**Product:** a hand-launched, tethered underwater inspection vehicle (ROV) with a tilting camera and a grabber.

**Who needs it**
- Harbour authorities, dam owners, fish farms and police dive units that order from a catalogue and have no ROV crew.
- They inspect hulls, walls and nets, and bring up small objects. A diver costs more and needs a permit.

**Goals**
- One person carries it, launches it and flies it.
- It moves ahead, up and sideways, and turns on the spot. It makes 1 m/s ahead in still water.
- The camera looks from straight up to straight down and focuses from 100 mm to far away, with its own light.
- The grabber holds 2 kg while the vehicle is hauled up by its tether.
- Without power it floats slowly up and lies level. It can be trimmed for fresh water and sea.

**Limits**
- Depth 200 m in sea water, IP68.
- At most 700 × 320 × 300 mm with grabber and tether fitting, and 13 kg in air.
- Stored at −20 to +60 °C.
- It takes knocks from quay walls and is set down on its own feet.

**Must work with**
- Our surface console: 360 V DC, at most 800 W at the vehicle, data in the same cable, its screen as earth.
- Our tether. The vehicle must bear a pull of 981 N on it, from straight aft to straight down.

**Service**
- A faulty propulsion unit is changed on the quay with hand tools, without opening a dry space or removing buoyancy.

**Business**
- 150 vehicles a year.
- Build cost at most 8,000 USD without console and tether.

**Design reasoning**

**What depth, power and one pair of hands fix**

1. **Load cases.** At 200 m the sea presses with about 2 MPa. The tether pulls with 981 N. A body 245 × 254 mm with a drag coefficient near 1 needs ½ × 1000 × 1² × 0.062 = 31 N to make 1 m/s. Supply is 800 W.

2. **Four propulsion units, all alike.** Two push ahead and steer, one lifts, one pushes sideways. Three can't drive four motions independently. Five would allow angled thrust, but at 28 V and 6 A peak each they draw 840 W. Four draw 672 W, and camera and grabber bring the total to about 710 W. One design used four times also makes 600 sets a year, which pays for moulds and serves the cost limit.

**Seeing up and down without a moving seal**

3. **A clear tube across the bow.** A camera behind a dome on a long hull loses the view straight up and down to the hull. A tilting pod outside needs a rotary seal at 20 bar. In a transverse tube the whole camera chassis turns in dry air, and the window has the same curve at every angle.
   - The acrylic tube is 165 mm outside, 144 mm inside. At its clip grooves the wall is 9 mm and the hoop stress 2 × 2 × 81² / (81² − 72²) = 19 MPa, against about 100 MPa in compression.
   - Each 6061 cap takes π × 82.5² × 2 = 43 kN and seals with two radial O-rings.
   - The caps bow inward, by an estimated 0.6 mm. So the starboard bearing is clamped and the port one slides against a spring.

4. **Tilt and focus.** The chassis, about 0.3 kg, has its mass some 33 mm ahead of the axis and asks 0.1 N m. The gearmotor gives 0.4 N m at the chassis through an 18 to 70 tooth pair. A second pinion turns a potentiometer. The 2.9 mm lens moves 75/360 × 0.5 = 0.10 mm, which focuses at 2.9² / 0.10, about 80 mm. An elastic belt slips at the end stops.

**Thrusters that don't fight the sea**

5. **Oil inside, at sea pressure.** A dry motor would put 20 bar across its shaft seal. Here a sprung piston on a rolling diaphragm keeps the oil an estimated 0.1 to 0.2 bar above the sea. The tail cap can then be acetal. From −20 to +60 °C, 35 ml of oil swells by 35 × 0.0007 × 80 = 2.0 ml; the piston sweeps 5.2 ml.

6. **Direct drive.** The motor gives 0.2 N m at 4,500 rpm, or 94 W. If half of it reaches the water, an ideal 76 mm disc gives (2 × 1000 × 0.0045 × 47²)^⅓ = 27 N at a standstill. The pair's 54 N exceeds the 31 N of a level body, but not the drag of the tilted one (see the table). Two 608 bearings carry the 316 shaft. A cross pin drives the propeller, and the lock nut tightens on the shaft, not on the plastic.

**Power, pull and structure**

7. **A flat power housing under the foam.** Its room is 66 × 136 × 41 mm. A round tube about the same section needs a bore of √(66² + 41²) = 78 mm plus walls, against 54 mm of height here, and would take the difference from the foam. The converter stands on the floor, which cools it. Hull and housing are separate, so a leak in one spares the other.

8. **Tether anchor.** A 20 mm thick 6061 arm is bolted under the housing. A pull straight down loads its rear M6 screw with 981 × 138 / 86.5 = 1,565 N, or 78 MPa, against a yield of 210 MPa even in A4-50. Stops on the arm hold the tether's clevis between 90° down and 20° up, clear of the propellers.

9. **Skeleton and skin.** Two 4 mm aluminium rails join camera hull, housing and deck. The outer frames are 12 mm HDPE, which is lighter than water and slides along walls; bent metal tube would need more foam. Foam sits high and metal low, so the vehicle rights itself.

**A grabber that the depth helps to close**

10. **Three jaws on one rod.** The sea pushes the rod inward with π × 6.1² × 2 = 234 N, the closing direction. Opening at 200 m takes 234 N plus friction from the screw drive's 400 N. At the surface 400 N gives 133 × 8.8 / 58.8 = 20 N at each jaw. With friction of 0.3, three jaws hold 18 N, short of 2 kg, so the jaws have toothed faces and hooks. The grabber stands 2° nose up; level, its open lower jaws would reach about 5 mm below the feet.

**Making, at 150 vehicles a year**

- Propeller and nozzle: glass-filled nylon, injection moulded. The nozzle's duct, guard and cone are one piece. Diaphragm: moulded nitrile.
- Shell halves: 2.5 mm ASA, thermoformed with 3° of draft and trimmed. Injection tools this size would not pay at 150 sets.
- Frames and deck: HDPE, routed from sheet. Foam: milled, so no tools.
- Rails, spiders and ballast: laser-cut. Crossbar: bent.
- Hull caps, cans and grabber tube: turned, then milled and anodised. Housing, lid and anchor: milled.
- Window: turned and polished.
- Bought: motors, bearings, seals, camera, lens, converter, modem, depth sensor, connectors, zinc anodes and stainless screws.

**Leads**

- Six leads are potted into the housing's front wall and plugged at their far ends.
- Plugs lock on M16 for the tether, M12 for the hull, M10 for thrusters and M8 for the grabber, so a lead can't enter another system's socket.
- The tether's screen is earthed inside the housing. Serrated washers cut through the anodising and carry the bond onward.

**Assembly and service**

1. Build the thrusters and fill them with oil under vacuum.
2. Build the chassis and fit it to the starboard cap, then the tilt drive; add window and port cap, draw a vacuum and fit the clips.
3. Fill and close the power housing.
4. Fit the vertical thruster to the deck, then join deck, hull and housing with the rails.
5. Add floats, shells and frames.
6. Clamp the three horizontal thrusters from below.
7. Add grabber, ballast and tether. Pressure-test, then trim in water.

A horizontal thruster comes off with two screws and its plug; for the sideways one, the grabber's plug comes off first, as its lead runs below.

**Check against the brief**

| Target | Verdict |
|---|---|
| 200 m, IP68 | To be tested. The caps are the tightest: their 8 mm floor sees about 137 MPa beside the vent hole, and the hole can double that, close to the 276 MPa yield. The floor must be made thicker round the hole before the test. |
| 700 × 320 × 300 mm | Met: 628 long, 281 wide with sea ballast, 263 high |
| 13 kg | Met: 11.4 kg, about 11.7 kg with sea ballast; carrying, launching and flying by one person still have to be tried |
| Ahead, up, sideways, turning | Met by layout: two units push ahead and turn, one lifts, one pushes sideways. That last one also sits 40 mm low and at 27 N heels the vehicle by about 26°, so it must rise with the pair. There it would run into the camera hull and the vertical unit, so these two must stand further apart |
| 1 m/s | Missed by the sum, and still to be tested. The thrusters sit 40 mm below mid-height, so 31 N tips the nose up by roughly 30°, and more at full thrust. I chose this to keep the horizontal units reachable from below. But the tilted body shows 0.245 × (0.254 cos 30° + 0.53 sin 30°) = 0.119 m² and drags with 59 N, against 54 cos 30° = 47 N. The ahead pair must rise by these 40 mm and still come out from below. Housing, deck and floats have to be laid out anew for that, since the tail float would stand in the jets, and must keep today's lift and righting moment. The tether's drag, missing from these sums, has to be added. |
| View up to down | Missed straight down: the chassis turns ±90°, but the grabber's tube hides 23° to each side of the centre. The grabber must move aside on its crossbar; how far, and the weights that level the vehicle again, have to be worked out. |
| Focus from 100 mm | Met in air: about 80 mm from the lens. Not shown in water, where the curved window makes things look nearer; the lens's travel has to be worked out for that. The lamp is on the chassis |
| 2 kg in the grabber | Met for objects the jaws can hook, as even 19.6 N on one hook turns its jaw with 19.6 × 11.7 = 229 N mm, against 133 × 8.8 = 1,170; missed for smooth ones, with 18 N of grip at the surface against 19.6 N. Such an object can drop on somebody during hauling, so the screw drive must close with 900 N, for 18 × 900 / 400 = 40 N, twice the load; jaws, pins and the drive's share of the 800 W have to be worked out for it, and the hold tried on wet, slimy objects, as the friction of 0.3 is a guess. The model that follows has none of this table's changes yet, and as each answers the brief, all hold up its release, as does the trial of the vertical unit's change. |
| Floats up, lies level, trims | To be tested: an estimated 14 g of lift in fresh water, less what foam and hull lose by shrinking at depth, which has to be worked out; added steel strips and weights for the sea |
| −20 to +60 °C | Met for the thruster oil; the rest to be tested |
| Knocks | To be tested. The weak spot is a rear foot: an estimated 350 N sideways bends the rail by about 1 mm for good. The rail must be stiffened there. |
| 360 V, 800 W, data and earth | Voltage, data and earth met. Power to be tested: about 710 W at 28 V leaves 90 W for the converter's losses, so it must be at least 89 per cent efficient at full load. |
| 981 N pull | To be tested as a whole. The anchor's screws hold it in both directions, with 1,565 N down and 544 N aft; clevis, housing and rails bear the same pull. |
| Quay-side unit change | Met for three units; missed for the vertical one until its change has been tried by hand. It comes out from above with its collar, whose arms reach 54.5 mm from its axis. A plain round well of 49 mm radius would stop them, and shell and floats would have to come off. So the floats have a way of 6 mm radius over each of the collar's two screws, which reaches 56 mm, like the hole in the shells. To be tried are the reach to its plug from below, through the 50 mm between the ahead pair, and slipping the sideways unit's lead off the collar's starboard arm, across which it lies. |
| 150 a year | The processes suit it; the hours for three vehicles a week have to be worked out |
| 8,000 USD | Not costed, which has to be done before release. Served by one thruster design, closed moulds only where there are 600 pieces, and routed, thermoformed and milled parts elsewhere. |

design.py (build123d, millimetres) builds the pieces and their assembly, and ends with product, the parts list, where each made piece names the folder of its shop programs. Its other words: bodies: what moves as one, the first standing still; joins: how the copies of a body hold; joints: a tree, each at 0 in the pose drawn; stops: copies that meet at the end of a range; loops: pins that close a linkage; couples: gears, screws, belts and cables; cables: drawn only; order: each copy with the way it comes from, and how far; show: about six seconds of the product at work; along: threaded on before the wire is fixed; yearly: how many are made in a year; spec: the ratings, loads, sizes and flows of such a product; drives: what moves each axis; tools: tool points with their payload; balances: it walks, flies, swims or balances. Part 1 of 4:

FILE: design.py
"""Tethered inspection ROV with four thrusters, a tilting camera and a three-jaw grabber; nose at x = 0, port at -y."""
from functools import cache
from math import acos, asin, ceil, cos, degrees, pi, radians, sin, sqrt, tan

from build123d import *


# ---- Bumper frames
LENGTH, WIDTH, HEIGHT = 530, 245, 254
MID = HEIGHT / 2
FRAME_T, FRAME_RAIL, FRAME_EDGE_R = 12, 37, 3
FRAME_Y = WIDTH / 2 - FRAME_T
STERN_R, STERN_LEAN, HEEL_R = 72, 15, 25
BRACE_AT, BRACE_ANGLE, BRACE_W, BRACE_TOP_R, WINDOW_R = (404, 164), 48, 38, 7, 12
LUG_X, LUG_R = 39, 17
POST_X, POST_PITCH = (36, 441), 20
POST_HOLES = [(x + s * POST_PITCH / 2, MID) for x in POST_X for s in (-1, 1)]

# ---- Ballast and crossbar
BALLAST_T, BALLAST_W, BALLAST_PITCH, BALLAST_Z = 5, 20, 20, 20
STRIP_X, STRIP_HOLES, BOW_WEIGHT_X, STERN_WEIGHT_X = 150, 7, 100, 450
STRIP_HOLE_X = [STRIP_X + (k - (STRIP_HOLES - 1) / 2) * BALLAST_PITCH for k in range(STRIP_HOLES)]
BOW_BOLT_X = [BOW_WEIGHT_X + s * BALLAST_PITCH / 2 for s in (-1, 1)]
STERN_BOLT_X = [STERN_WEIGHT_X + s * BALLAST_PITCH / 2 for s in (-1, 1)]
BAR_BOLT_X = STRIP_HOLE_X[4]
BAR_T, BAR_R, BAR_Z, BAR_X, BAR_W = 5, 7.5, 3, 160, 50
BAR_ARM, BAR_ARM_R, BAR_ARM_ROOT = (80, 13, 30), 4, (118, 17)  # front end, lower and upper edge of the arms inside the frames; from where and how far they rise clear of the bend
BAR_PITCH = 2  # crossbar and grabber stand nose up about the crossbar's bolt, so that the open jaws clear the ground
ANODE_D, ANODE_T, ANODE_Y = 20, 10, -38  # zinc, on the crossbar and on the tether's anchor; the threads and countersinks of the aluminium pieces are masked and lead its current

# ---- Camera hull
TUBE_X, TUBE_D, TUBE_BORE, TUBE_L = 116, 165, 144, 144
CAP_T, CAP_SPIGOT, CAP_PLAY = 8, 13, 0.2
HULL_Y = TUBE_L / 2 + CAP_T
CAP_TOP = CAP_T + CAP_SPIGOT
CAP_GROOVES, CAP_GROOVE_W, CAP_GROOVE_D = (10, 14.8), 3.3, 140  # for O-rings 136 x 2.5, which hug the root as the window slides over them
CAP_POCKET_D, CAP_FLAT, CAP_CORNER_R, CAP_BOSS_D, CAP_RING_R = 132, 54, 8, 16, 62
PIVOT_BORE, STUB_D, STUB_TO, PIVOT_SPACER_D = 10, 9.98, 31.8, 12  # each cap gives 0.6 at 200 m: the starboard 6800 bearing is clamped on its stub, the port one slides
CAP_PORT, CAP_PORT_D, PORT_STEM, PORT_NUT = (10, 36), 12.2, 12, (16, 3)  # elbow and vent plug are held by nuts inside, so the elbow seals wherever it points
CLIP_W, CLIP_T, CLIP_GROOVE, CLIP_PLAY, CLIP_ANGLES = 20, 3.5, (3, 2.5, 1.5), 0.1, (90, 270)  # the groove in the window: from its end, width and depth
CAP_PADS, CAP_PAD_D, CAP_PAD_H = [(-40, 14), (40, 14), (0, -42)], 8, 3  # under the camera board and the heading board


def polar(r, angle):
    return r * cos(radians(angle)), r * sin(radians(angle))


CAP_SCREWS = [polar(CAP_RING_R, a) for a in (15, 165, 195, 345)]
CAP_JACKS = [polar((TUBE_D + TUBE_BORE) / 4, a) for a in (50, 230)]  # M5 for nylon-tipped screws that push the cap off the window
PILLARS, PILLAR_L = [(58, 25), (58, -25)], 25

# ---- Shell
SHELL_T, SHELL_DRAFT, SEAM = 2.5, 3, 0.2
CHEEK_R, CHEEK_EDGE_R, CHEEK_FROM, CHEEK_Y, CHEEK_CROWN_R = 94, 22, 70, 103, 850
FLANK_Y, FLANK_STERN, FLANK_STERN_R, FLANK_LOW = 100.5, 476, 12, (75, 45)
FLANK_STATIONS = (90, 75, 60, 40, 0)
FLANK_STEP = 42  # from row to row, starting on the tube's axis
FLANK_ROWS = [  # height of the shoulder line, then of the back at each station across
    (183, 208, 213, 215, 216, 217), (177, 201, 209, 213, 216, 219), (171, 195, 209, 218, 224, 228), (175, 200, 215, 227, 236, 240),
    (180, 205, 221, 232, 240, 243), (185, 211, 226, 235, 242, 246), (190, 216, 229, 237, 244, 248), (193, 219, 231, 238, 244, 247),
    (195, 221, 232, 237, 241, 244), (196, 221, 231, 235, 238, 241)]
RIDGE_X, RIDGE_R, RIDGE_END, RIDGE_END_R, RIDGE_EDGE_R, RIDGE_KNEE, RIDGE_FALL = 33, 23, 175, 40, 11, 58, 5
RIDGE_BLEND_R, RIDGE_BLEND_TO, FLANK_BLEND_R, FLANK_BLEND_TO = 8, 140, 12, 180  # ridge and flank flow into the cheek; the blends run out at this x and this height
EAR_R, EAR_DRAFT, EAR_EDGE_R = 11, 25, 5
PAD_R, PAD_Y = 5.5, 106.5
SHELL_SCREWS = [(TUBE_X, MID), (462, 154)]
SKIRT = [(88, 30), (129, 46), (153, 60), (176, 78), (197, 101), (220, 121), (248, 130)]
SKIRT_EAR, SKIRT_EAR_Z, SKIRT_HEEL = (404, 424), 108, (457, 474, 119)
BOW_GAP_X, BOW_GAP_R, STERN_GAP, WELL_D = 178, 20, (196, 81, 9), 112

# ---- Thrusters: z runs from the tail to the tip of the cone, the lead leaves along x
THRUST_Z, AHEAD_X, AHEAD_Y = 87, 302, 50
LIFT_X, LIFT_Z, SIDE_X, SIDE_Y = 283, 103, 240, 62
CAN_R, CAN_BORE_R, CAN_FROM, CAN_SHOULDER, CAN_TO, NOSE_R = 25, 22, 21, 88, 100, 18
CARRIER_FROM, BOARD_SEAT, CARRIER_TO, STATOR_FROM, STATOR_TO, STATOR_R = 35, 45, 56, 60, 80, 20
BEARING_R, BEARING_W, NOSE_BEARING, SEAL_R, SEAL_W, SHAFT_R, SEAL_LAND_R = 11, 7, 85, 8, 5, 4, 3.5  # 608 bearings, 7 x 16 x 5 seal
BEARING_PLAY, JOURNAL_PRESS = 0.02, 0.006  # the inner rings are pressed on k5 journals, the outer ones slide into H7 seats, the nose's with a demountable retaining compound
BEARING_SEAT_R, JOURNAL_R = BEARING_R + BEARING_PLAY / 2, SHAFT_R + JOURNAL_PRESS / 2
MOUTH_STEP, MOUTH_L, MOUTH_CONE = 0.6, 7.5, 1.5  # a bore is wider as far as its screw holes, so that the O-ring passes them untouched


def mouth(bore_r, end, inward):
    """The stepped mouth of a sealing bore, from the end face in."""
    return [(bore_r + MOUTH_STEP + 0.2, end), (bore_r + MOUTH_STEP, end + inward * 0.5), (bore_r + MOUTH_STEP, end + inward * MOUTH_L), (bore_r, end + inward * (MOUTH_L + MOUTH_CONE))]


def spigot_step(radius, shoulder, inward):
    """The part of a spigot that fills such a mouth, from its shoulder in."""
    return [(radius + MOUTH_STEP, shoulder), (radius + MOUTH_STEP, shoulder + inward * MOUTH_L), (radius, shoulder + inward * (MOUTH_L + MOUTH_STEP))]


CAN_OUTSIDE = [(CAN_R - 0.3, CAN_FROM), (CAN_R, CAN_FROM + 0.3), (CAN_R, CAN_SHOULDER - 0.5), (CAN_R - 0.5, CAN_SHOULDER), (NOSE_R, CAN_SHOULDER), (NOSE_R, 93), (13, CAN_TO)]
CAN_INSIDE = [*mouth(CAN_BORE_R, CAN_FROM, 1), (CAN_BORE_R, CARRIER_TO), (STATOR_R + 0.5, CARRIER_TO), (STATOR_R, CARRIER_TO + 0.5), (STATOR_R, STATOR_TO),
              (18.5, STATOR_TO), (18.5, NOSE_BEARING), (BEARING_R + 0.4, NOSE_BEARING), (BEARING_SEAT_R, NOSE_BEARING + 0.4), (BEARING_SEAT_R, NOSE_BEARING + BEARING_W), (7, NOSE_BEARING + BEARING_W)]
CAN_SEAL_SEAT = [(SEAL_R + 0.4, CAN_TO), (SEAL_R, CAN_TO - 1), (SEAL_R, CAN_TO - SEAL_W), (7, CAN_TO - SEAL_W)]
RADIAL_SCREWS, RADIAL_Z, RADIAL_SUNK = (60, 180, 300), 26, 0.3
BLEED_Z, BLEED_SEAT_R, BLEED_SEAT_D = 82.5, 24, 8  # lets the air out ahead of the stator
AIR_NOTCH, AIR_GROOVE = (6, 18.5), (14, 21.3, 81.5)  # the air's way to it, on the ports' side: width and root of the carrier's notches; curvature, crest and end of the groove past the stator, which is kept free of glue
ARMS, SPIDER_T, SPIDER_ARM_W, SPIDER_SCREW_R = (45, 135, 225, 315), 4, 5, 21.5
CAN_ANODE, CAN_ANODE_AT, ANODE_EAR_W = (12, 5), 33, 8  # zinc on an ear of each spider, which a serrated washer bonds to the can
COVER_T, COVER_R, COVER_SCREWS, COVER_VENTS, VENT_D = 4, 24, [polar(21, a) for a in ARMS], [polar(10.5, a) for a in (30, 150, 270)], 3
# A sprung piston on a rolling diaphragm keeps the 35 ml of oil 0.1 to 0.2 bar above the sea. It sweeps 5.2 ml, twice what 100 K ask; its stem is flush with the cover at mid-stroke.
CYLINDER_R, PISTON_R, PISTON_TOP, PISTON_STROKE, PISTON_CROWN, PISTON_L, PISTON_RECESS_R, STEM_R = 16, 12.8, 2.5, 8, 2, 5.5, 9, 3
DOME_R, DOME_END, DOME_FLOOR, DOME_STEP, DOME_WELL_R, STEM_GUIDE_R, STEM_PLAY = 18, -12, -10, -4, 13.5, 6.7, 0.3
COMPENSATOR_SPRING, PIVOT_SPRING = (16, 1), (12, 0.7)  # outside and wire
OIL_R, DIAPHRAGM_R, DIAPHRAGM_RIM, DIAPHRAGM_SEAT, DIAPHRAGM_T, FOLD_Z = 12, 18, 1.5, 1.2, 0.8, 0
CYLINDER_TO = PISTON_TOP + PISTON_STROKE / 2 + DIAPHRAGM_T
PORT_Z, TAIL_FLAT, TAIL_FLAT_TO, TAIL_GROOVE = 13, 22.5, 20, (30.2, 2.65, 20.4)  # start, width and root for an O-ring 40 x 2
TAIL_OUTSIDE = [(CAN_R - 0.5, COVER_T), (CAN_R, COVER_T + 0.5), (CAN_R, CAN_FROM), *spigot_step(CAN_BORE_R - 0.05, CAN_FROM, 1), (CAN_BORE_R - 0.05, CARRIER_FROM - 0.5), (CAN_BORE_R - 0.55, CARRIER_FROM)]
TAIL_RECESS = [(DIAPHRAGM_R + 0.2, COVER_T), (DIAPHRAGM_R + 0.2, COVER_T + DIAPHRAGM_SEAT), (CYLINDER_R, COVER_T + DIAPHRAGM_SEAT), (CYLINDER_R, CYLINDER_TO), (OIL_R, CYLINDER_TO)]
POST_SLOT, PLUG_SLOT = (37.6, 6, 5), (35, 9, 13)  # length, width and depth: for the board's posts, which key the carrier to the tail cap, and for its plugs
COVER_OUTSIDE = [(DOME_R - 3.5, DOME_END), (DOME_R - 2.5, DOME_END + 1), (DOME_R, DOME_STEP - 1), (DOME_R, 0), (COVER_R - 1, 0), (COVER_R, 1), (COVER_R, COVER_T)]
CARRIER_OUTSIDE = [(CAN_BORE_R - 0.02, CARRIER_FROM), (CAN_BORE_R - 0.02, CARRIER_TO - 0.6), (CAN_BORE_R - 0.62, CARRIER_TO)]
CARRIER_SEAT = [(BEARING_R + 0.4, CARRIER_TO), (BEARING_SEAT_R, CARRIER_TO - 0.4), (BEARING_SEAT_R, CARRIER_TO - BEARING_W), (8.5, CARRIER_TO - BEARING_W)]
CARRIER_SKIRT = [(20.5, CARRIER_FROM), (20.5, BOARD_SEAT), (12, BOARD_SEAT), (12, BOARD_SEAT + 2), (8.5, BOARD_SEAT + 2)]
PCB_T, DRIVE_BOARD_R, DRIVE_BOARD_SCREWS, OIL_WAYS, OIL_WAY_D = 1.6, 19.8, [(-15.8, 0), (15.8, 0)], [(0, 15.5), (0, -15.5)], 4.5
DRIVE_SUPPLY, DRIVE_PHASES, HEADER_PITCH, DRIVE_POST_L = (1.4, 8.6), (0, -8), 2.5, 12  # Nano-Fit headers for lead and stator on the drive board
HUB_FROM, HUB_TO, HUB_R, PROP_SEAT_R, SHAFT_TO = 106, 122, 7, 3, 130
DRIVE_PIN, DRIVE_PIN_Z, DRIVE_PIN_PLAY = (2, 10), 108.5, 0.1  # lies shut in a slot of the hub and takes torque and thrust; the nut tightens on the shaft, not on the plastic
SHAFT_TAIL = [(SHAFT_R - 0.5, 48.5), (JOURNAL_R, 49), (JOURNAL_R, CARRIER_TO + 0.1), (5, CARRIER_TO + 0.1), (5, STATOR_TO), (6, STATOR_TO)]
JOURNAL_TO = NOSE_BEARING + BEARING_W
SHAFT_NOSE = [(6, NOSE_BEARING), (JOURNAL_R, NOSE_BEARING), (JOURNAL_R, JOURNAL_TO), (SEAL_LAND_R, JOURNAL_TO + 1.5), (SEAL_LAND_R, HUB_FROM - 2), (PROP_SEAT_R - 0.02, HUB_FROM - 0.5),
              (PROP_SEAT_R - 0.02, HUB_TO), (2, HUB_TO), (2, SHAFT_TO - 0.5), (1.5, SHAFT_TO)]
PROP_R, PROP_PITCH = 38, 50
BLADE = [(5, 3.6, 3.4), (11, 7, 3.2), (17, 10.5, 2.8), (23, 13.5, 2.4), (29, 15.5, 2), (34, 16, 1.7), (39, 15, 1.4)]  # station, half width, thickness
BLADE_EDGE = 1
DUCT_FROM, DUCT_THROAT, DUCT_TO, DUCT_LIP_R, DUCT_BORE_R, DUCT_WALL = CAN_SHOULDER + SPIDER_T, 105, 140, 47, 39.3, 3
DUCT_LUG_AT, DUCT_LUG_R, DUCT_LUG_T = 48.5, 3.8, 4
SPOKES, SPOKE_W, SPOKE_H, CONE_R, CONE_TIP_R, CONE_TO, CONE_WALL = 8, 2.4, 4, 16, 10.5, 160, 2.5

# ---- Deck, rails and clamps
CLAMP_W, CLAMP_WALL, CLAMP_SLIT, CLAMP_SLIT_AT = 16, 4, 1.5, 12
SADDLE_W, SADDLE_FOOT, SADDLE_SHOULDER, SADDLE_BOLT, SADDLE_GAP = 12, 27, 13, 23, 0.6
STRAP_BOLT, STRAP_EAR_T, STRAP_FILLET = 34, 8, 3
AHEAD_CLAMP, SIDE_CLAMP = 58, 30  # middle of the clamp along its thruster
DECK_Z, DECK_T = THRUST_Z + SADDLE_FOOT, 12
DECK_FRONT, DECK_REAR, DECK_TONGUE, DECK_GAP = 285, 379, (206, 72), (352, 26.5)
JET_GAP = (271, 300, 42)  # the deck is open under the vertical thruster's jet: front, rear and half width
DECK_SCREW_X, DECK_SCREW_Z, PLUG_WINDOW_D = (292, 311, 372), DECK_Z + DECK_T / 2, 22
COLLAR_R, COLLAR_EARS, COLLAR_EAR_R, COLLAR_PINCH, COLLAR_JAW = 30, [(10, 49), (10, -49)], 4.5, -38, 8
RAIL_T = 4
RAIL_OUTLINE = [(18, 119, 6), (18, 135, 6), (44, 137, 6), (50, 151, 6), (180, 151, 40), (238, 190, 40), (470, 190, 8), (470, 135, 8), (459, 119, 6), (422, 119, 6), (412, 129, 8),
                (386, 129, 8), (380, 114, 4), (285, 114, 4), (270, 131, 25), (226, 131, 40), (190, 103, 20), (50, 103, 6), (44, 117, 6)]  # 45 deep and more between hull and deck: 2 MPa for each g of a drop
RAIL_WINDOWS = [[(68, 113, 7), (104, 113, 7), (104, 141, 7), (68, 141, 7)], [(128, 115, 7), (160, 115, 7), (160, 139, 7), (128, 139, 7)], [(218, 149, 7), (266, 149, 7), (266, 173, 7), (251, 173, 7)],
                [(294, 131, 8), (362, 131, 8), (362, 174, 8), (282, 174, 8), (282, 144, 8)], [(386, 141, 7), (414, 141, 7), (414, 180, 7), (386, 180, 7)]]  # none over the rear post, where the frame's knocks pass to the housing
POST_R, POST_L = 7, FRAME_Y - SHELL_T - HULL_Y - RAIL_T
BOX_SCREWS = [(x, z) for x in (376, 424) for z in (148, 176)]
FLOAT_SCREWS, TAIL_FLOAT_SCREWS = [(260, 182), (305, 182)], [(460, 181), (460, 141)]  # the tail float has no foam for the last one to starboard

# ---- Floats: rigid closed-cell foam, 240 kg/m3
# The vehicle displaces 11.4 litres. With its ballast on it has about 14 g of lift in fresh water and lies within 1 degree of level, its centre of buoyancy 22 above that of mass; the ballast is a reserve of 290 g.
# For the sea a second strip and two more stern weights go on each side.
FLOAT_LOW, FLOAT_STEP, FLOAT_HIGH, FLOAT_CORNER_R, FLOAT_PILOT = 136, 172.5, 190.5, 10, (3.5, 20)
FLOAT_FOOT_X, FLOAT_SHELF_X, FLOAT_WELL_D, FLOAT_HOLLOW_R = (180, 277), (180, 353), 98, TUBE_D / 2 + 1.5  # the front is hollowed round the camera hull
LUG_WAY_AT = 44  # through these ways in the well the nozzle is unscrewed and lifted out
EAR_WAY_R = 6  # and through these, over the collar's ears, the whole vertical thruster
LEAD_POCKET = (229, 38, 62, 160)  # over the lateral thruster's plug: front, sides and roof
LEAD_REBATE = 7  # open below, so that the float comes down over the hull's lead
FLOAT_BACKS = [(180, 85, 195, 12, 219), (205, 86, 194, 14, 224.5), (242, 87, 195, 12, 235.5), (284, 89, 196, 18, 239), (326, 94, 198, 16, 241.5), (368, 96, 199, 16, 243.5),
               (410, 96, 201, 20, 242.5), (470, 94, 206, 26, 237)]  # x, half width, shoulder, half width and height of the flat back
HEAD_POCKET = (10, 2)  # under the upper float, over each screw of the housing's lid
TAIL_FLOAT_X, TAIL_FLOAT_LOW, TAIL_FLOAT_TOP, TAIL_FLOAT_R, TAIL_FLOAT_EDGE_R = (443, 526), 128, 195, 12, 8
TAIL_FLOAT_STEP = (FLOAT_BACKS[-1][0] + 1, FLOAT_HIGH - 0.5)  # under the upper float: its rear and its height
PLUG_NOTCH = (22, 476, 46, 171)  # open below and to starboard: side and rear of the room for a hand at the tether's plug and the vent, side of the lead's way aft, and roof
ANCHOR_POCKET = (462, -12, 12, 138)  # rear, sides and roof
RIB_REBATE = (449, -8)  # in the tail float's front, for the housing's rib and the depth sensor: its rear and its side
STUD_WAY = (6, 6)  # for the stern standoffs' studs
SIDE_FLOAT_T, SIDE_FLOAT_HOLE_D, RAIL_REBATE, RAIL_PLAY = 13, 11, 3.5, 0.5  # the starboard float is thicker by the rebate that takes its rail
FLANK_FLOAT = [(196, 112), (222, 131, 20), (410, 131, 20), (422, 136, 20), (452, 136, 4), (452, 190, 4), (316, 190, 4), (312, 175, 6), (214, 175, 4), (204, 156, 6)]
SIDE_FLOAT_OUTLINE = [(104, 103, 6), (150, 103, 6), (164, 86, 6), *FLANK_FLOAT, (104, 156, 6)]
STARBOARD_FLOAT_OUTLINE = [(64, 102, 5), (47, 102, 4), (64, 72, 50), (96, 55, 50), (136, 55, 20), *FLANK_FLOAT, (166, 156, 6), (160, 143, 6), (128, 143, 5), (128, 152, 3), (115, 152, 5), (115, 175, 5), (131, 175, 3),
                           (131, 198, 4), (96, 199, 50), (64, 182, 50), (47, 152, 4), (64, 152, 5)]  # it fills the cheek, but for the elbow and two fingers at its plug, and so carries the tilt drive and the tail float's notch
DECK_FLOAT, DECK_FLOAT_AT, DECK_FLOAT_PITCH, DECK_FLOAT_PILOT = (29, 52, 33), (340.5, 53.5), 36, 12  # on each wing of the deck, below the glands

# ---- Power housing, from the middle of its underside
BOX_X, BOX_L, BOX_W, BOX_Z, BOX_H, BOX_R = 400, 80, 2 * HULL_Y, 136, 49, 6
BOX_ROOM, BOX_FLOOR, BOX_POCKET_R, LID_T, LID_PILOT = (66, 136), 8, 10, 5, 1.5
BOX_RIB_X, BOX_RIB_R, BOX_RIB_FILLET = 40.5, 5.5, 7.5
BOX_GROOVE_OUT, BOX_GROOVE_W, BOX_GROOVE_DEEP = 3.4, 2.7, 1.5  # for a 2 mm O-ring
LID_SCREWS = [(s * x, y) for s in (-1, 1) for x, y in ((33, -75), (BOX_RIB_X, 0), (33, 75))]
BOX_RECESS = (34, 35, 8)  # lightens each end wall between its screws
GLAND_Y, GLAND_Z, GLAND_D = (-60, -40, -20, 20, 40, 60), 30, 8  # the leads are potted here and plugged at their far ends, so that no float comes off to change a horizontal thruster or the grabber
SOCKET_D, GRABBER_SOCKET_D, HULL_SOCKET_D, TETHER_SOCKET_D = 10, 8, 12, 16  # locking threads of pitch 1; thrusters, grabber, hull and tether each have a size of their own
TETHER_PORT, SENSOR_PORT, VENT_PORT = (55, 20), (21, 37), (33, 17)  # y and z in the rear wall
BRICK_AT, BRICK, BRICK_ROW = (0, -25), (58, 61, 12.7), 24.1  # standard half brick: its holes and pins stand in two rows 1.9 inch apart
BRICK_SCREWS = [(BRICK_AT[0] + a * BRICK_ROW, BRICK_AT[1] + b * 25.4) for a in (-1, 1) for b in (-1, 1)]
BRICK_OUTPUT = [(17.8, 2), (7.6, 1), (0, 1), (-7.6, 1), (-17.8, 2)]  # along the front row, and diameter: plus, its sense, trim, minus's sense, minus
BRICK_INPUT = [(17.8, 1), (7.6, 1), (-17.8, 1)]  # along the rear row: plus, on/off, minus
BRICK_PIN_L, RECEPTACLE_WALL = 5.6, 0.45  # the pins of converter and modem enter receptacles in the power board, which lifts off them
BRICK_PINS = [[(BRICK_AT[0] + side * BRICK_ROW, BRICK_AT[1] + y, d) for y, d in row] for side, row in ((-1, BRICK_OUTPUT), (1, BRICK_INPUT))]
MODEM_AT, MODEM, MODULE_BASE = (-6, 32), (44, 34, 10), 4.5
MODEM_SCREWS = [(MODEM_AT[0] + s * 18, MODEM_AT[1] + s * 13) for s in (-1, 1)]
EARTH_SCREW, BOX_PROBE = (6, 55), (17, 10)  # the leak probe lies on the floor, below all that is live
SERRATED = {3: (3.2, 6, 0.4), 4: (4.3, 8, 0.5), 5: (5.3, 10, 0.6), 6: (6.4, 11, 0.7)}  # DIN 6798 A: bore, outside and thickness; the teeth cut through the anodising
POWER_BOARD_OUTLINE = [(-28.5, -66, 6), (28.5, -66, 6), (28.5, 2, 1), (26, 4.5, 1), (26, 66, 4), (-28.5, 66, 6)]  # narrower where it passes the vent and the tether's cores
BOARD_PILLAR_L, INLET_AT, INLET_PITCH = 15, (BRICK_ROW, BRICK_AT[1] - 5), 3  # 360 V comes in at the outer pins of a Micro-Fit header between the converter's input pins
POWER_BOARD_SCREWS = [(-12, -61), (-12, 10), (-12, 61), (21, -61), (21, 61)]
MODEM_LEADS, MODEM_PITCH, SENSOR_PLUG, BOX_LEAK_PLUG = (-1, MODEM_AT[1]), 2.54, (19, 24), (20, 15)  # on the power board
TERMINAL_X, TERMINAL_Y = -14, (-52, -38, -20, 20, 38, 52)  # an upright Nano-Fit header behind each gland
ANCHOR_T, ANCHOR_FEET, ANCHOR_SCREWS, ANCHOR_EYE, ANCHOR_EYE_R, TETHER_DROOP = 20, (6, 16), (5, 6), (92, -48), 9, 6  # bears the tether's 100 kgf sideways too
TETHER_SWING, STOP_ARM, STOP_T, STOP_ROOT_R = (-90, 20), 25, 7, 3.2  # a heel and a horn of the anchor stop the clevis, clear of propellers and tail float
CLEVIS_H, CLEVIS_WEB, CLEVIS_CHEEK, CLEVIS_PLAY, SHACKLE_HOLE, ANCHOR_ANODE = 16, (12, 26), 3, 0.4, 6.2, (72, -27)

# ---- Tilt chassis: u is the distance ahead of the tilt axis
FACE_R, FACE_T, FACE_HALF, FACE_W, FACE_SCREW_ANGLE = 65, 1, 45, 106, 35
LAMP_Y, LAMP_WINDOW_D, LENS_WINDOW_D = 34, 24, 22
SIDE_T, SIDE_HUB_R, SIDE_BOSS_D, SIDE_BOSS_H, PIVOT_D, PIVOT_W = 5, 26, 26, 2, 19, 5
PIVOT_SEAT_D = PIVOT_D + 0.03  # for retaining compound
PIVOT_THROAT_D, SIDE_WINDOW_D, SIDE_WINDOWS = 16.5, 12, [(28, -24), (53, 0), (28, 24)]
MODULE, WHEEL_TEETH, PINION_TEETH, BACKLASH, WHEEL_T = 1, 70, 18, 0.1, 5
WHEEL_SCREWS = [polar(19, a) for a in (0, 120, 240)]
PINION_ANGLE = 3 * 360 / WHEEL_TEETH
PINIONS = [polar(MODULE * (WHEEL_TEETH + PINION_TEETH) / 2, s * PINION_ANGLE) for s in (1, -1)]  # motor, potentiometer
PINION_HUB_D, PINION_HUB, PINION_L, PINION_BORE, PINION_GAP, PINION_FLAT = 14, 5.5, 11.5, 4, 2, 1.5
BRACKET_T, BRACKET_R, MOTOR_PILOT_D, MOTOR_SCREW_PITCH = 3, 11, 7, 15
PLATE_U, PLATE_T, PLATE_H, PLATE_W, PLATE_SCREW_Z = 38, 6, 40, FACE_W - 2 * SIDE_T, 13
CAMERA_SCREWS, HOLDER_D = [(a * 13, b * 13) for a in (-1, 1) for b in (-1, 1)], 16  # 32 mm board camera, M12 x 0.5 mount
FOCUS_Y, FOCUS_POCKET, FOCUS_PILOT_D, FOCUS_SCREW_PITCH = -26, (13, 15, 4), 4.1, 9
PULLEY_U, PULLEY_W, PULLEY_FLANGE, BELT_W, BELT_T = 46.5, 5, 0.9, 3, 1
LENS_PULLEY, FOCUS_PULLEY = (14.05, 20), (3.03, 8)  # bore and running diameter
FOCUS_RANGE, STOP_R, STOP_PIN, STOP_SEAT, STOP_SLOT_W, STOP_FLANGE = (-5, 75), 13, (2, 8), 2.02, 2.5, (15.5, 0.6)  # a pin in a slot of the lens pulley's flange ends the travel, and the belt slips
HOOD_U, HOOD_W, HOOD_H, HOOD_SCREW_Y, HOOD_SCREW_ANGLE = 56, 30, 48, 8, 17  # keeps the lamp's light off the lens
LAMP_BOARD, LAMP_SCREW_R, REFLECTOR_R, REFLECTOR_H, REFLECTOR_THROAT, INSULATOR_T = (26, 38), 10, 13, 14, (6.5, 6), 0.5
CAMERA_BOARD_R, CAMERA_BOARD_TOP = 52, 25
CAMERA_INLET, CAMERA_LOOM, LOOM_PINS, CAMERA_HEADING, CAMERA_LEAK, LAMP_PLUG = (10, 21), (44.5, -4), 13, (31, -31), (-12, -45), (7.5, 15.5)  # connectors on the camera and lamp boards
HEADING_BOARD, HEADING_BOARD_Y, HEADING_PLUG = (92, 14), 16.5, (28, 16.5)  # on the port cap, away from the motors' magnets
PROBE, HULL_PROBE = (12, 4, 3), (0, -68.5)  # the leak probe lies at the lowest point of the hull

# ---- Grabber: z runs forward from its tail, the upper jaw lies along x
GRAB_X, GRAB_Z, GRAB_R, GRAB_BORE_R = 188, 25, 15, 12
GRAB_FOOT, GRAB_CLAMP_W, BOND_SCREW_L = GRAB_Z - BAR_Z - BAR_T, 28, 8  # a cup point in the clamp cuts through the tube's anodising, and bonds the grabber to the crossbar's anode
GRAB_SLEEVE = (60, 30, 13)  # start, length and root of a flush rubber sleeve, 2.5 under the window; the crossbar bears 200 N at the jaws before they meet
GRAB_TAIL, GRAB_TUBE_TO, GRAB_SPIGOT, GRAB_SCREW_IN, GRAB_GROOVE = 5, 158, 14, 5, (9.2, 2.65, 10.4)  # for O-rings 20 x 2
GRAB_WEB, GRAB_MOTOR_R, GRAB_MOTOR_L, GRAB_MOTOR_SCREWS, GRAB_PILOT_D = (108, 112), 11, 72, [polar(8.5, a) for a in (0, 120, 240)], 10
ROD_R, ROD_FROM, ROD_GROOVES, ROD_GROOVE_R, ROD_NECK_R, SPINDLE_TO = 6, 116, (136, 140), 4.45, 2.5, 134
ROD_COLLAR_R, BUFFER_T, KEYWAY_OVERRUN = 9.5, 2.5, 1.4  # the buffer ends the opening softly: it gives 1 at the drive's limit
BUSH_R, BUSH_FROM, BUSH_L, ROD_BORE_R, KEY_ROOM_TO = 7, 151, 15, 6.1, 134  # the rod runs in a plastic bush and touches no aluminium there
HEAD_FROM, HEAD_NECK_R, KEY_Z, KEY_R = 128, 10, 132, 4.7
JAW_PIVOT_Z, JAW_PIVOT_R, JAW_T, JAW_BOSS_R, FORK_W, FORK_R, FORK_Z = 177, 14, 8, 4.5, 16, 19, (168, 182)
JAW_LEVER, JAW_TOOTH_R, JAW_TOOTH_TIP, JAW_NECK, STROKE = 9.5, 3, 1.6, 4.8, 7
JAW_SWING = 2 * degrees(asin(STROKE / 2 / JAW_LEVER))
JAW_FACE = -11.67  # where the three meet
JAW_ARM = [(0, 4.5), (26, 5, 20), (67, -7.5, 2), (67, JAW_FACE), (50.5, JAW_FACE), (50, -8.5, 1.6), (42, -7.5, 6), (16, -4.5, 6), (-1.5, -4.5)]  # ahead of and outside the pivot, with a hook behind the face
JAW_NOTCHES, JAW_NOTCH_R = (54, 58, 62), 1.6  # leave teeth on the face
JAW_HOLES = [(19, 0, 4.5), (32, -1.5, 5), (43, -4, 3.5)]
JAWS, PIN_SEAT = (0, 120, 240), 2.98
JAW_BORE, JAW_BUSH = 4.5, (3.03, 4.54)  # a plastic bush parts each jaw from its 316 pin: its bore once pressed in, and its outside

# ---- Threads: size and depth
DECK_TAP, SADDLE_TAP, CLAMP_FOOT_TAP, CLAMP_PINCH_TAP = (5, 17.5), (4, 8.5), (4, 8), (4, 22.5)
SPIDER_TAP, CAN_TAP, COVER_TAP, DRIVE_BOARD_TAP, STEM_TAP = (3, 5), (3, 6.7), (2.5, 7), (2.5, 6), (3, 6)
CAP_PAD_TAP, PILLAR_TAP, CAP_TAP, CHEEK_TAP, STUB_TAP, CLIP_TAP = (3, 6), (3, 7), (5, 10), (4, 8), (4, 8), (4, 7.6)
FACE_TAP, PLATE_TAP, LAMP_TAP = (2.5, 6), (3, 6), (2.5, 5.2)
LID_TAP, BOX_FLOOR_TAP, BOX_SIDE_TAP, ANCHOR_TAP_DEEP = (3, 8), (3, 4.8), (4, 7.2), 15
GRAB_TAP, ROD_TAP, ANODE_TAP = (3, 4.7), (6, 20), (4, 7.2)


PITCH = {1.6: 0.35, 2: 0.4, 2.5: 0.45, 3: 0.5, 4: 0.7, 5: 0.8, 6: 1}
CLEAR = {1.6: 1.8, 2: 2.4, 2.5: 2.9, 3: 3.4, 4: 4.5, 5: 5.5, 6: 6.6}
SINK = 2.24  # head of ISO 10642, in diameters
UP, DOWN = (Align.CENTER, Align.CENTER, Align.MIN), (Align.CENTER, Align.CENTER, Align.MAX)


def outline(points, plane=Plane.XY):
    """A closed outline through the points; a third number rounds that corner."""
    with BuildSketch(plane) as sketch:
        corners = [p[:2] for p in points]
        clockwise = sum(a[0] * b[1] - a[1] * b[0] for a, b in zip(corners, corners[1:] + corners[:1])) < 0
        Polygon(*(corners[::-1] if clockwise else corners), align=None)
        for p in points:
            if len(p) > 2 and p[2]:
                fillet(sketch.vertices().sort_by_distance((*p[:2], 0))[0], p[2])
    return sketch.sketch


def half_section(points):
    """The half section (r, z) of a round piece."""
    return outline(points, Plane.XZ)


def corner_at(sketch, x, y):
    return sketch.vertices().sort_by_distance((x, y, 0))[0]


def grooved(radius, start, width, root):
    """A groove's four corners in a half section, in rising z."""
    return [(radius, start), (root, start), (root, start + width), (radius, start + width)]


def facing(origin, outward, across=None):
    """A place on a face: its z points out of the material."""
    return Plane(origin, x_dir=across, z_dir=outward).location


def radial(radius, angle, z):
    """A place on a round wall, its z pointing away from the axis."""
    return facing((*polar(radius, angle), z), (*polar(1, angle), 0), (0, 0, 1))


def drill_depth(d, depth):
    """How deep the tap drill's full diameter goes for a blind thread."""
    return depth + 3 * PITCH[d]


@cache
def tap_form(d, depth):
    core, deep = (d - PITCH[d]) / 2, drill_depth(d, depth)
    with BuildPart() as form:
        revolve(half_section([(0, 0), (d / 2, 0), (d / 2, -depth), (core, -depth), (core, -deep), (0, -deep - core * tan(radians(31)))]), Axis.Z)
    return form.part


def tapped(d, depth):
    """A blind tapped hole at each of the current locations."""
    add(tap_form(d, depth), mode=Mode.SUBTRACT)


def drilled(d, depth):
    Cylinder(d / 2, depth, align=DOWN, mode=Mode.SUBTRACT)


def countersunk(d, depth, sunk=0.0):
    """A clearance hole for an ISO 10642 screw whose head lies sunk below the face."""
    mouth = SINK * d / 2 + sunk
    drilled(CLEAR[d], depth)
    Cone(CLEAR[d] / 2, mouth, mouth - CLEAR[d] / 2, align=DOWN, mode=Mode.SUBTRACT)


def gear_outline(teeth):
    """Involute teeth of 20 degrees, the first on the x axis."""
    pitch, pressure = MODULE * teeth / 2, radians(20)
    base, root, tip = pitch * cos(pressure), pitch - 1.25 * MODULE, pitch + MODULE
    involute = lambda angle: tan(angle) - angle
    half = lambda r: degrees((pi * MODULE / 2 - BACKLASH) / (2 * pitch) + involute(pressure) - involute(acos(min(base / r, 1))))
    with BuildSketch() as sketch:
        with BuildLine():
            for k in range(teeth):
                at = lambda r, side, k=k: polar(r, k * 360 / teeth + side * half(r))
                start = max(base, root)
                for side in (-1, 1):
                    ThreePointArc(at(start, side), at((start + tip) / 2, side), at(tip, side))
                    if start > root:
                        Line(at(root, side), at(start, side))
                Line(at(tip, -1), at(tip, 1))
                Line(at(root, 1), at(root, -1, k + 1))
        make_face()
    return sketch.sketch


# ======== Frames, shell and float

def stern_x(z, inset):
    """The frame's leaning stern edge, set in from its rim."""
    lean = radians(STERN_LEAN)
    return LENGTH - STERN_R + (STERN_R - inset) / cos(lean) + (z - HEIGHT + STERN_R) * tan(lean)


def brace_ends(side):
    """Where the brace's front (-1) or rear (1) edge meets the top rail and the stern post."""
    slope, top = radians(BRACE_ANGLE), HEIGHT - FRAME_RAIL
    edge_x = lambda z: BRACE_AT[0] + side * BRACE_W / 2 / sin(slope) - (z - BRACE_AT[1]) / tan(slope)
    low = (edge_x(0) - stern_x(0, FRAME_RAIL)) / (1 / tan(slope) + tan(radians(STERN_LEAN)))
    return (edge_x(top), top), (edge_x(low), low)


def make_bumper_frame():
    """Lies in x and y as the vehicle's side view, 0 to FRAME_T thick."""
    low, top = FRAME_RAIL, HEIGHT - FRAME_RAIL
    (front_top, front_low), (rear_top, rear_low) = brace_ends(-1), brace_ends(1)
    with BuildPart() as frame:
        with BuildSketch():
            add(outline([(MID, 0), (stern_x(0, 0), 0, HEEL_R), (stern_x(HEIGHT, 0), HEIGHT, STERN_R), (MID, HEIGHT)]))
            with Locations((MID, MID)):
                Circle(MID)
        extrude(amount=FRAME_T)
        with BuildSketch() as windows:
            add(outline([(MID, low), (stern_x(low, low), low, WINDOW_R), (*front_low, WINDOW_R), (*front_top, BRACE_TOP_R), (MID, top)]))
            with Locations((MID, MID)):
                Circle(MID - FRAME_RAIL)
            with Locations((LUG_X, MID)):
                Circle(LUG_R, mode=Mode.SUBTRACT)
            fillet([corner_at(windows, LUG_X, MID + s * LUG_R) for s in (-1, 1)], WINDOW_R)
            add(outline([(*rear_top, WINDOW_R), (*rear_low, WINDOW_R), (stern_x(top, low), top, STERN_R - FRAME_RAIL)]))
        extrude(amount=FRAME_T, mode=Mode.SUBTRACT)
        fillet(frame.faces().filter_by(Plane.XY).edges(), FRAME_EDGE_R)
        with Locations(*POST_HOLES, *[(x, BALLAST_Z) for x in (*BOW_BOLT_X, BAR_BOLT_X)]):
            Hole(CLEAR[5] / 2)
        with Locations(*[(x, BALLAST_Z) for x in STERN_BOLT_X]):
            Hole(5 / 2)
    return frame.part


def flank_rows(parts=3):
    """Closer rows (x first) on smooth curves through FLANK_ROWS."""
    rows = [FLANK_ROWS[0], *FLANK_ROWS, FLANK_ROWS[-1], FLANK_ROWS[-1]]
    blend = lambda a, b, c, d, t: b + t * (c - a + t * (2 * a - 5 * b + 4 * c - d + t * (3 * (b - c) + d - a))) / 2
    steps = [divmod(k, parts) for k in range((len(FLANK_ROWS) - 1) * parts + 1)]
    return [(TUBE_X + (i + j / parts) * FLANK_STEP, *[blend(*column, j / parts) for column in zip(*rows[i:i + 4])]) for i, j in steps]


def flank_section(row, inset, root):
    """One section of the flank; the shell's own axes are x aft, y up and z outward."""
    x, shoulder, *back = row
    curve = Edge.make_spline([(x, shoulder, FLANK_Y), *[(x, y, z) for y, z in zip(back, FLANK_STATIONS)]], [(0, 1, 0), (0, tan(radians(SHELL_DRAFT)), -1)])
    ways = [curve % (k / 8) for k in range(9)]
    points = [curve @ (k / 8) + Vector(0, w.Z, -w.Y) * inset for k, w in enumerate(ways)]
    top = Edge.make_spline(points, [w * (curve.length / 8) for w in (ways[0], ways[-1])], parameters=list(range(9)), scale=False)
    flat, foot = FLANK_LOW
    bilge_r = flat - foot - 5 - inset
    bilge = [Vector(x, flat - bilge_r * sin(radians(a)), FLANK_Y - inset - bilge_r * (1 - cos(radians(a)))) for a in (0, 42, 85)]
    deep = points[-1] + ways[-1] * (root + points[-1].Z)
    keel = Vector(x, bilge[2].Y - (bilge[2].Z - deep.Z) * tan(radians(5)), deep.Z)
    return Wire([top, Edge.make_line(points[-1], deep), Edge.make_line(deep, keel), Edge.make_line(keel, bilge[2]), Edge.make_three_point_arc(*bilge[::-1]), Edge.make_line(bilge[0], points[0])])


@cache
def shell_body(inset, root):
    """The solid under the shell's skin, set in by inset and carried root past the seam."""
    draft = tan(radians(SHELL_DRAFT))
    with BuildPart() as flank:
        loft([Face(flank_section(row, inset, root)) for row in flank_rows()])
        stern = Plane((FLANK_STERN - inset, 0, FLANK_Y), z_dir=(1, 0, draft))
        split(bisect_by=stern, keep=Keep.BOTTOM)
        end = flank.faces().filter_by(GeomType.PLANE).sort_by(Axis.X)[-1]
        fillet(end.edges().sort_by(Axis.Z)[1:], FLANK_STERN_R - inset)
    with BuildPart() as ridge:
        with BuildSketch(Plane.XY.offset(-root)):
            spread, grow = asin((RIDGE_END_R - RIDGE_R) / (RIDGE_END - RIDGE_X)), (FRAME_Y - RIDGE_EDGE_R + root) * draft - inset
            ends = [(RIDGE_X, RIDGE_R + grow), (RIDGE_END, RIDGE_END_R + grow)]
            upper, lower = ([(x - r * sin(spread), MID + s * r * cos(spread)) for x, r in ends] for s in (1, -1))
            with BuildLine():
                ThreePointArc(upper[0], (RIDGE_X - ends[0][1], MID), lower[0])
                Line(*lower)
                ThreePointArc(lower[1], (RIDGE_END + ends[1][1], MID), upper[1])
                Line(upper[1], upper[0])
            make_face()
        extrude(amount=FRAME_Y + root + 10, taper=SHELL_DRAFT)
        split(bisect_by=Plane((RIDGE_KNEE, 0, FRAME_Y - inset), z_dir=(tan(radians(RIDGE_FALL)), 0, 1)), keep=Keep.BOTTOM)
        fillet(ridge.faces().sort_by(Axis.Z)[-1].edges(), RIDGE_EDGE_R - inset)
        split(bisect_by=Plane.XY.offset(FRAME_Y - inset), keep=Keep.BOTTOM)
    with BuildPart() as ear:
        with BuildSketch(Plane.XY.offset(FLANK_Y - 8)):
            with Locations((POST_X[1], MID)):
                SlotCenterToCenter(POST_PITCH, 2 * (EAR_R + (FRAME_Y - FLANK_Y + 8) * tan(radians(EAR_DRAFT)) - inset / cos(radians(EAR_DRAFT))) + 4)
        extrude(amount=FRAME_Y - FLANK_Y + 8 - inset, taper=EAR_DRAFT)
        fillet(ear.faces().sort_by(Axis.Z)[-1].edges(), EAR_EDGE_R - inset)
    with BuildPart() as body:
        with BuildSketch(Plane.XZ.shift_origin((TUBE_X, 0, 0)).offset(-MID)) as cheek:
            rim, crown_r = CHEEK_R - inset, CHEEK_CROWN_R - inset
            crown = lambda r: (r, CHEEK_Y - CHEEK_CROWN_R + sqrt(crown_r ** 2 - r ** 2))
            wall = lambda z: (rim - (z - CHEEK_FROM) * draft, z)
            knee = crown(wall(FLANK_Y)[0])
            with BuildLine():
                ThreePointArc(crown(0), crown(rim / 2), knee)
                Polyline(knee, wall(-root), (0, -root), crown(0))
            make_face()
            fillet(corner_at(cheek, *knee), CHEEK_EDGE_R - inset)
        revolve(axis=Axis((TUBE_X, MID, 0), (0, 0, 1)))
        for lobe, radius, run_out in ((ridge, RIDGE_BLEND_R, Plane.YZ.offset(RIDGE_BLEND_TO)), (flank, FLANK_BLEND_R, Plane.XZ.offset(-FLANK_BLEND_TO))):
            add(lobe.part)
            creases = [edge for edge in body.edges(Select.NEW) if edge.center().Z > 0.1 - root]
            rest = split(body.part, bisect_by=run_out, keep=Keep.TOP, mode=Mode.PRIVATE)
            split(bisect_by=run_out, keep=Keep.BOTTOM)
            fillet([edge for edge in body.edges() if any(crease.distance_to(edge @ 0.5) < 0.001 for crease in creases)], radius + inset)
            add(rest)
        add(ear.part)
        with Locations((TUBE_X, MID, PAD_Y - inset)):
            Cone(PAD_R + 5 - 0.28 * inset, PAD_R - 0.28 * inset, 3, align=DOWN)
    return body.part


def skirt_line():
    """The shell's lower edge in the side view, from the chin to the stern."""
    low = SKIRT[-1][1]
    with BuildLine() as line:
        Spline(*SKIRT, tangents=((1, 0.3), (1, 0)))
        FilletPolyline(SKIRT[-1], (SKIRT_EAR[0], low), (SKIRT_EAR[1] - 8, SKIRT_EAR_Z), (SKIRT_HEEL[0], SKIRT_EAR_Z), SKIRT_HEEL[1:], (LENGTH, SKIRT_HEEL[2]), radius=8)
    return line.line


@cache
def make_port_shell():
    with BuildPart() as shell:
        add(shell_body(0, 10))
        add(shell_body(SHELL_T, 20), mode=Mode.SUBTRACT)
        split(bisect_by=Plane.XY.offset(SEAM / 2), keep=Keep.TOP)
        with BuildSketch():
            with BuildLine():
                add(skirt_line())
                Polyline((LENGTH, SKIRT_HEEL[2]), (LENGTH, 0), (SKIRT[0][0], 0), SKIRT[0])
            make_face()
        extrude(amount=WIDTH, both=True, mode=Mode.SUBTRACT)
        extrude(outline([(-20, -5), (BOW_GAP_X, -5), (BOW_GAP_X, CHEEK_FROM, BOW_GAP_R), (-20, CHEEK_FROM)], Plane.XZ), HEIGHT, dir=(0, 1, 0), mode=Mode.SUBTRACT)
        stern_gap = [(0, -5), (STERN_GAP[0], -5), STERN_GAP, (0, STERN_GAP[1])]
        extrude(outline(stern_gap, Plane.YZ.offset(POST_X[1])), LENGTH, dir=(1, 0, 0), mode=Mode.SUBTRACT)
        with Locations((LIFT_X, HEIGHT, 0)):
            Cylinder(WELL_D / 2, HEIGHT / 2, rotation=(90, 0, 0), mode=Mode.SUBTRACT)
        with Locations(*POST_HOLES):
            Hole(CLEAR[5] / 2)
        with Locations(*SHELL_SCREWS):
            Hole(CLEAR[4] / 2)
    return shell.part


def make_starboard_shell():
    with BuildPart() as shell:
        add(mirror(make_port_shell(), Plane.XY, mode=Mode.PRIVATE))
    return shell.part


def float_section(x, width, shoulder, half, top):
    with BuildSketch(Plane.YZ.offset(x)) as sketch:
        with BuildLine():
            Polyline((width, shoulder), (width, FLOAT_HIGH), (-width, FLOAT_HIGH), (-width, shoulder))
            for s in (-1, 1):
                TangentArc((s * half, top), (s * width, shoulder), tangent=(s, 0))
            Line((-half, top), (half, top))
        make_face()
    return sketch.sketch


def float_pilots(screws):
    return [facing((x, s * HULL_Y, z), (0, s, 0)) for x, z in screws for s in (-1, 1)]


def float_plan(ends, z, front_r, rear_r):
    front, rear = ends
    return outline([(front, -HULL_Y, front_r), (rear, -HULL_Y, rear_r), (rear, HULL_Y, rear_r), (front, HULL_Y, front_r)], Plane.XY.offset(z))


def float_well(z):
    with BuildSketch(Plane.XY.offset(z)) as plan:
        with Locations((LIFT_X, 0)):
            Circle(FLOAT_WELL_D / 2)
            with PolarLocations(LUG_WAY_AT, len(ARMS), ARMS[0]):
                Circle(FLOAT_CORNER_R)
        with Locations(*[(LIFT_X + x, y) for x, y in COLLAR_EARS]):
            Circle(EAR_WAY_R)
    return plan.sketch

def head_pockets():
    return [facing((BOX_X + x, y, FLOAT_HIGH), (0, 0, -1)) for x, y in LID_SCREWS]


def make_upper_float():
    """The floats stand in the vehicle's own axes."""
    with BuildPart() as foam:
        loft([float_section(*row) for row in FLOAT_BACKS], ruled=True)
        extrude(float_well(HEIGHT), -HEIGHT, mode=Mode.SUBTRACT)
        with Locations(*head_pockets()):
            drilled(*HEAD_POCKET)
    return foam.part


def lead_pocket():
    front, near, far, _ = LEAD_POCKET
    rear = FLOAT_FOOT_X[1] + 20
    return outline([(front, near, FLOAT_CORNER_R), (rear, near), (rear, far), (front, far, FLOAT_CORNER_R)], Plane.XY.offset(FLOAT_LOW))


def tail_pocket(rear, near, far):
    front = TAIL_FLOAT_X[0] - 20
    return outline([(front, near), (rear, near, FLOAT_CORNER_R), (rear, far, FLOAT_CORNER_R), (front, far)], Plane.XY.offset(TAIL_FLOAT_LOW))


def rib_rebate():
    (rear, side), front = RIB_REBATE, TAIL_FLOAT_X[0] - 20
    return outline([(front, side), (rear, side, FLOAT_CORNER_R), (rear, HULL_Y + 20), (front, HULL_Y + 20)], Plane.XY.offset(TAIL_FLOAT_LOW))


def plug_notch():
    (side, rear, way_side, _), front = PLUG_NOTCH, TAIL_FLOAT_X[0] - 20
    return outline([(front, side), (rear, side, FLOAT_CORNER_R), (rear, way_side, FLOAT_CORNER_R), (LENGTH + 20, way_side), (LENGTH + 20, HULL_Y + 20), (front, HULL_Y + 20)], Plane.XY.offset(TAIL_FLOAT_LOW))


def make_lower_float():
    with BuildPart() as foam:
        extrude(float_plan(FLOAT_SHELF_X, FLOAT_STEP, 0, 0), FLOAT_HIGH - FLOAT_STEP)
        extrude(float_plan(FLOAT_FOOT_X, FLOAT_LOW, 0, 0), FLOAT_STEP - FLOAT_LOW)
        with Locations((TUBE_X, 0, MID)):
            Cylinder(FLOAT_HOLLOW_R, WIDTH, rotation=(90, 0, 0), mode=Mode.SUBTRACT)
        extrude(float_well(FLOAT_HIGH), -HEIGHT, mode=Mode.SUBTRACT)
        extrude(lead_pocket(), LEAD_POCKET[-1] - FLOAT_LOW, mode=Mode.SUBTRACT)
        with Locations((LIFT_X, HULL_Y, FLOAT_STEP)):
            Box(LENGTH, 2 * LEAD_REBATE, HEIGHT, align=DOWN, mode=Mode.SUBTRACT)
        with Locations(*float_pilots(FLOAT_SCREWS)):
            drilled(*FLOAT_PILOT)
    return foam.part


def make_tail_float():
    with BuildPart() as foam:
        extrude(float_plan(TAIL_FLOAT_X, TAIL_FLOAT_LOW, 0, TAIL_FLOAT_R), TAIL_FLOAT_TOP - TAIL_FLOAT_LOW)
        fillet([edge for face in foam.faces().filter_by(Plane.XY) for edge in face.edges().sort_by(Axis.X)[1:]], TAIL_FLOAT_EDGE_R)
        extrude(tail_pocket(*ANCHOR_POCKET[:3]), ANCHOR_POCKET[-1] - TAIL_FLOAT_LOW, mode=Mode.SUBTRACT)
        extrude(rib_rebate(), HEIGHT, mode=Mode.SUBTRACT)
        extrude(plug_notch(), PLUG_NOTCH[-1] - TAIL_FLOAT_LOW, mode=Mode.SUBTRACT)
        with Locations((TAIL_FLOAT_STEP[0], 0, TAIL_FLOAT_STEP[1])):
            Box(LENGTH, WIDTH, HEIGHT, align=(Align.MAX, Align.CENTER, Align.MIN), mode=Mode.SUBTRACT)
        with Locations(*float_pilots(TAIL_FLOAT_SCREWS)[:-1]):
            drilled(*FLOAT_PILOT)
        with Locations(float_pilots(SHELL_SCREWS[1:])[0]):
            drilled(*STUD_WAY)
    return foam.part


SIDE_FLOAT_HOLES = [*[(TUBE_X + x, MID + z) for x, z in CAP_SCREWS if x > 0], *BOX_SCREWS, SHELL_SCREWS[0]]


def make_side_float():
    """To port; lies in x and y as the vehicle's side view, and the holes clear the rail's screws."""
    with BuildPart() as foam:
        extrude(outline(SIDE_FLOAT_OUTLINE), SIDE_FLOAT_T)
        with Locations(*SIDE_FLOAT_HOLES):
            Hole(SIDE_FLOAT_HOLE_D / 2)
    return foam.part


def rail_plan(grow=0):
    with BuildSketch() as plan:
        add(outline(RAIL_OUTLINE))
        for window in RAIL_WINDOWS:
            add(outline(window), mode=Mode.SUBTRACT)
        if grow:
            offset(amount=grow)
    return plan.sketch


def make_starboard_float():
    """z = 0 lies on the rail, and the foam reaches into its windows and round it."""
    with BuildPart() as foam:
        extrude(outline(STARBOARD_FLOAT_OUTLINE, Plane.XY.offset(-SIDE_FLOAT_T)), SIDE_FLOAT_T + RAIL_REBATE)
        extrude(rail_plan(RAIL_PLAY), RAIL_REBATE, mode=Mode.SUBTRACT)
        with Locations(*SIDE_FLOAT_HOLES):
            Hole(SIDE_FLOAT_HOLE_D / 2)
    return foam.part


DECK_FLOATS = [(DECK_FLOAT_AT[0], s * DECK_FLOAT_AT[1]) for s in (-1, 1)]
DECK_FLOAT_SCREWS = [(x, y + s * DECK_FLOAT_PITCH / 2) for x, y in DECK_FLOATS for s in (-1, 1)]


def deck_float_pilots():
    return [facing((0, s * DECK_FLOAT_PITCH / 2, 0), (0, 0, -1)) for s in (-1, 1)]


def make_deck_float():
    with BuildPart() as foam:
        Box(*DECK_FLOAT, align=UP)
        with Locations(*deck_float_pilots()):
            drilled(FLOAT_PILOT[0], DECK_FLOAT_PILOT)
    return foam.part


# ======== Structure

def make_side_rail():
    """Lies in x and y as the vehicle's side view; the posts' screws are sunk on the hull's side, z = 0."""
    with BuildPart() as rail:
        extrude(rail_plan(), RAIL_T)
        with Locations(*[(TUBE_X + x, MID + z) for x, z in CAP_SCREWS], *[(x, DECK_SCREW_Z) for x in DECK_SCREW_X], *FLOAT_SCREWS, *TAIL_FLOAT_SCREWS):
            Hole(CLEAR[5] / 2)
        with Locations(*BOX_SCREWS, SHELL_SCREWS[0]):
            Hole(CLEAR[4] / 2)
        with Locations(SHELL_SCREWS[1]):
            Hole(4 / 2)
        with Locations(*[facing((x, z, 0), (0, 0, -1)) for x, z in POST_HOLES]):
            countersunk(5, RAIL_T)
    return rail.part


def make_starboard_rail():
    with BuildPart() as rail:
        add(mirror(make_side_rail(), Plane.XY, mode=Mode.PRIVATE))
    return rail.part


def make_frame_post():
    with BuildPart() as post:
        with BuildSketch():
            SlotCenterToCenter(POST_PITCH, 2 * POST_R)
        extrude(amount=POST_L)
        with GridLocations(POST_PITCH, 0, 2, 1):
            Hole(5 / 2)
    return post.part


def deck_saddle_holes():
    ahead = [(AHEAD_X + AHEAD_CLAMP, s * AHEAD_Y + k * SADDLE_BOLT) for s in (-1, 1) for k in (-1, 1)]
    return ahead + [(SIDE_X + k * SADDLE_BOLT, SIDE_Y - SIDE_CLAMP) for k in (-1, 1)]


PLUG_WINDOWS = [(AHEAD_X + PORT_Z, -AHEAD_Y), (AHEAD_X + PORT_Z, AHEAD_Y), (SIDE_X, SIDE_Y - PORT_Z)]


def make_deck():
    """Carries the four thrusters; x and y are the vehicle's."""
    (nose, tongue), (gap_x, gap_y), (jet_front, jet_rear, jet_y) = DECK_TONGUE, DECK_GAP, JET_GAP
    gap = [(jet_rear, jet_y, 20), (jet_rear + jet_y - gap_y, gap_y, 10), (gap_x, gap_y, 10)]
    with BuildPart() as deck:
        extrude(outline([(DECK_REAR, -HULL_Y), (DECK_REAR, HULL_Y), (DECK_FRONT, HULL_Y), (nose, tongue, 25), (nose, gap_y, 4), (jet_front, gap_y, 3), (jet_front, jet_y, 6),
                         *gap, *[(x, -y, r) for x, y, r in gap[::-1]], (DECK_FRONT, -jet_y, 3), (DECK_FRONT, -HULL_Y)]), DECK_T)
        with Locations(*PLUG_WINDOWS):
            Hole(PLUG_WINDOW_D / 2)
        with Locations(*deck_saddle_holes()):
            Hole(CLEAR[4] / 2)
        with Locations(*DECK_FLOAT_SCREWS):
            Hole(CLEAR[5] / 2)
        with Locations(*[(LIFT_X + x, y) for x, y in COLLAR_EARS]):
            Hole(4 / 2)
        with Locations(*[facing((x, s * HULL_Y, DECK_T / 2), (0, s, 0)) for x in DECK_SCREW_X for s in (-1, 1)]):
            tapped(*DECK_TAP)
    return deck.part


def across(half, y, way):
    """Two places, to each side of a clamp, on a face that looks along y."""
    return [facing((s * half, y, 0), (0, way, 0)) for s in (-1, 1)]


def make_thruster_saddle():
    """About the thruster's axis z, its foot toward y; it stays on the deck when the thruster is changed."""
    half = [(STRAP_BOLT + CLAMP_WALL, SADDLE_GAP / 2), (STRAP_BOLT + CLAMP_WALL, SADDLE_SHOULDER), (SADDLE_BOLT + CLAMP_WALL, SADDLE_FOOT)]
    with BuildPart() as saddle:
        extrude(outline(half + [(-x, y) for x, y in half[::-1]]), SADDLE_W / 2, both=True)
        Hole(CAN_R)
        with Locations(*across(SADDLE_BOLT, SADDLE_FOOT, 1), *across(STRAP_BOLT, SADDLE_GAP / 2, -1)):
            tapped(*SADDLE_TAP)
    return saddle.part


def make_thruster_clamp():
    """The half ring that two screws draw toward the saddle from below."""
    with BuildPart() as strap:
        with BuildSketch() as plan:
            Circle(CAN_R + CLAMP_WALL)
            Rectangle(2 * (STRAP_BOLT + CLAMP_WALL), 2 * STRAP_EAR_T + SADDLE_GAP)
            split(bisect_by=Plane.XZ.offset(SADDLE_GAP / 2), keep=Keep.TOP)
            fillet([corner_at(plan, s * CAN_R, -STRAP_EAR_T) for s in (-1, 1)], STRAP_FILLET)
        extrude(amount=SADDLE_W / 2, both=True)
        Hole(CAN_R)
        with Locations(*across(STRAP_BOLT, -SADDLE_GAP / 2, 1)):
            drilled(CLEAR[4], STRAP_EAR_T)
    return strap.part


CLAMP_BOLT = GRAB_R + CLAMP_WALL


def bond_screw():
    return radial(GRAB_R + BOND_SCREW_L, 180, 0)
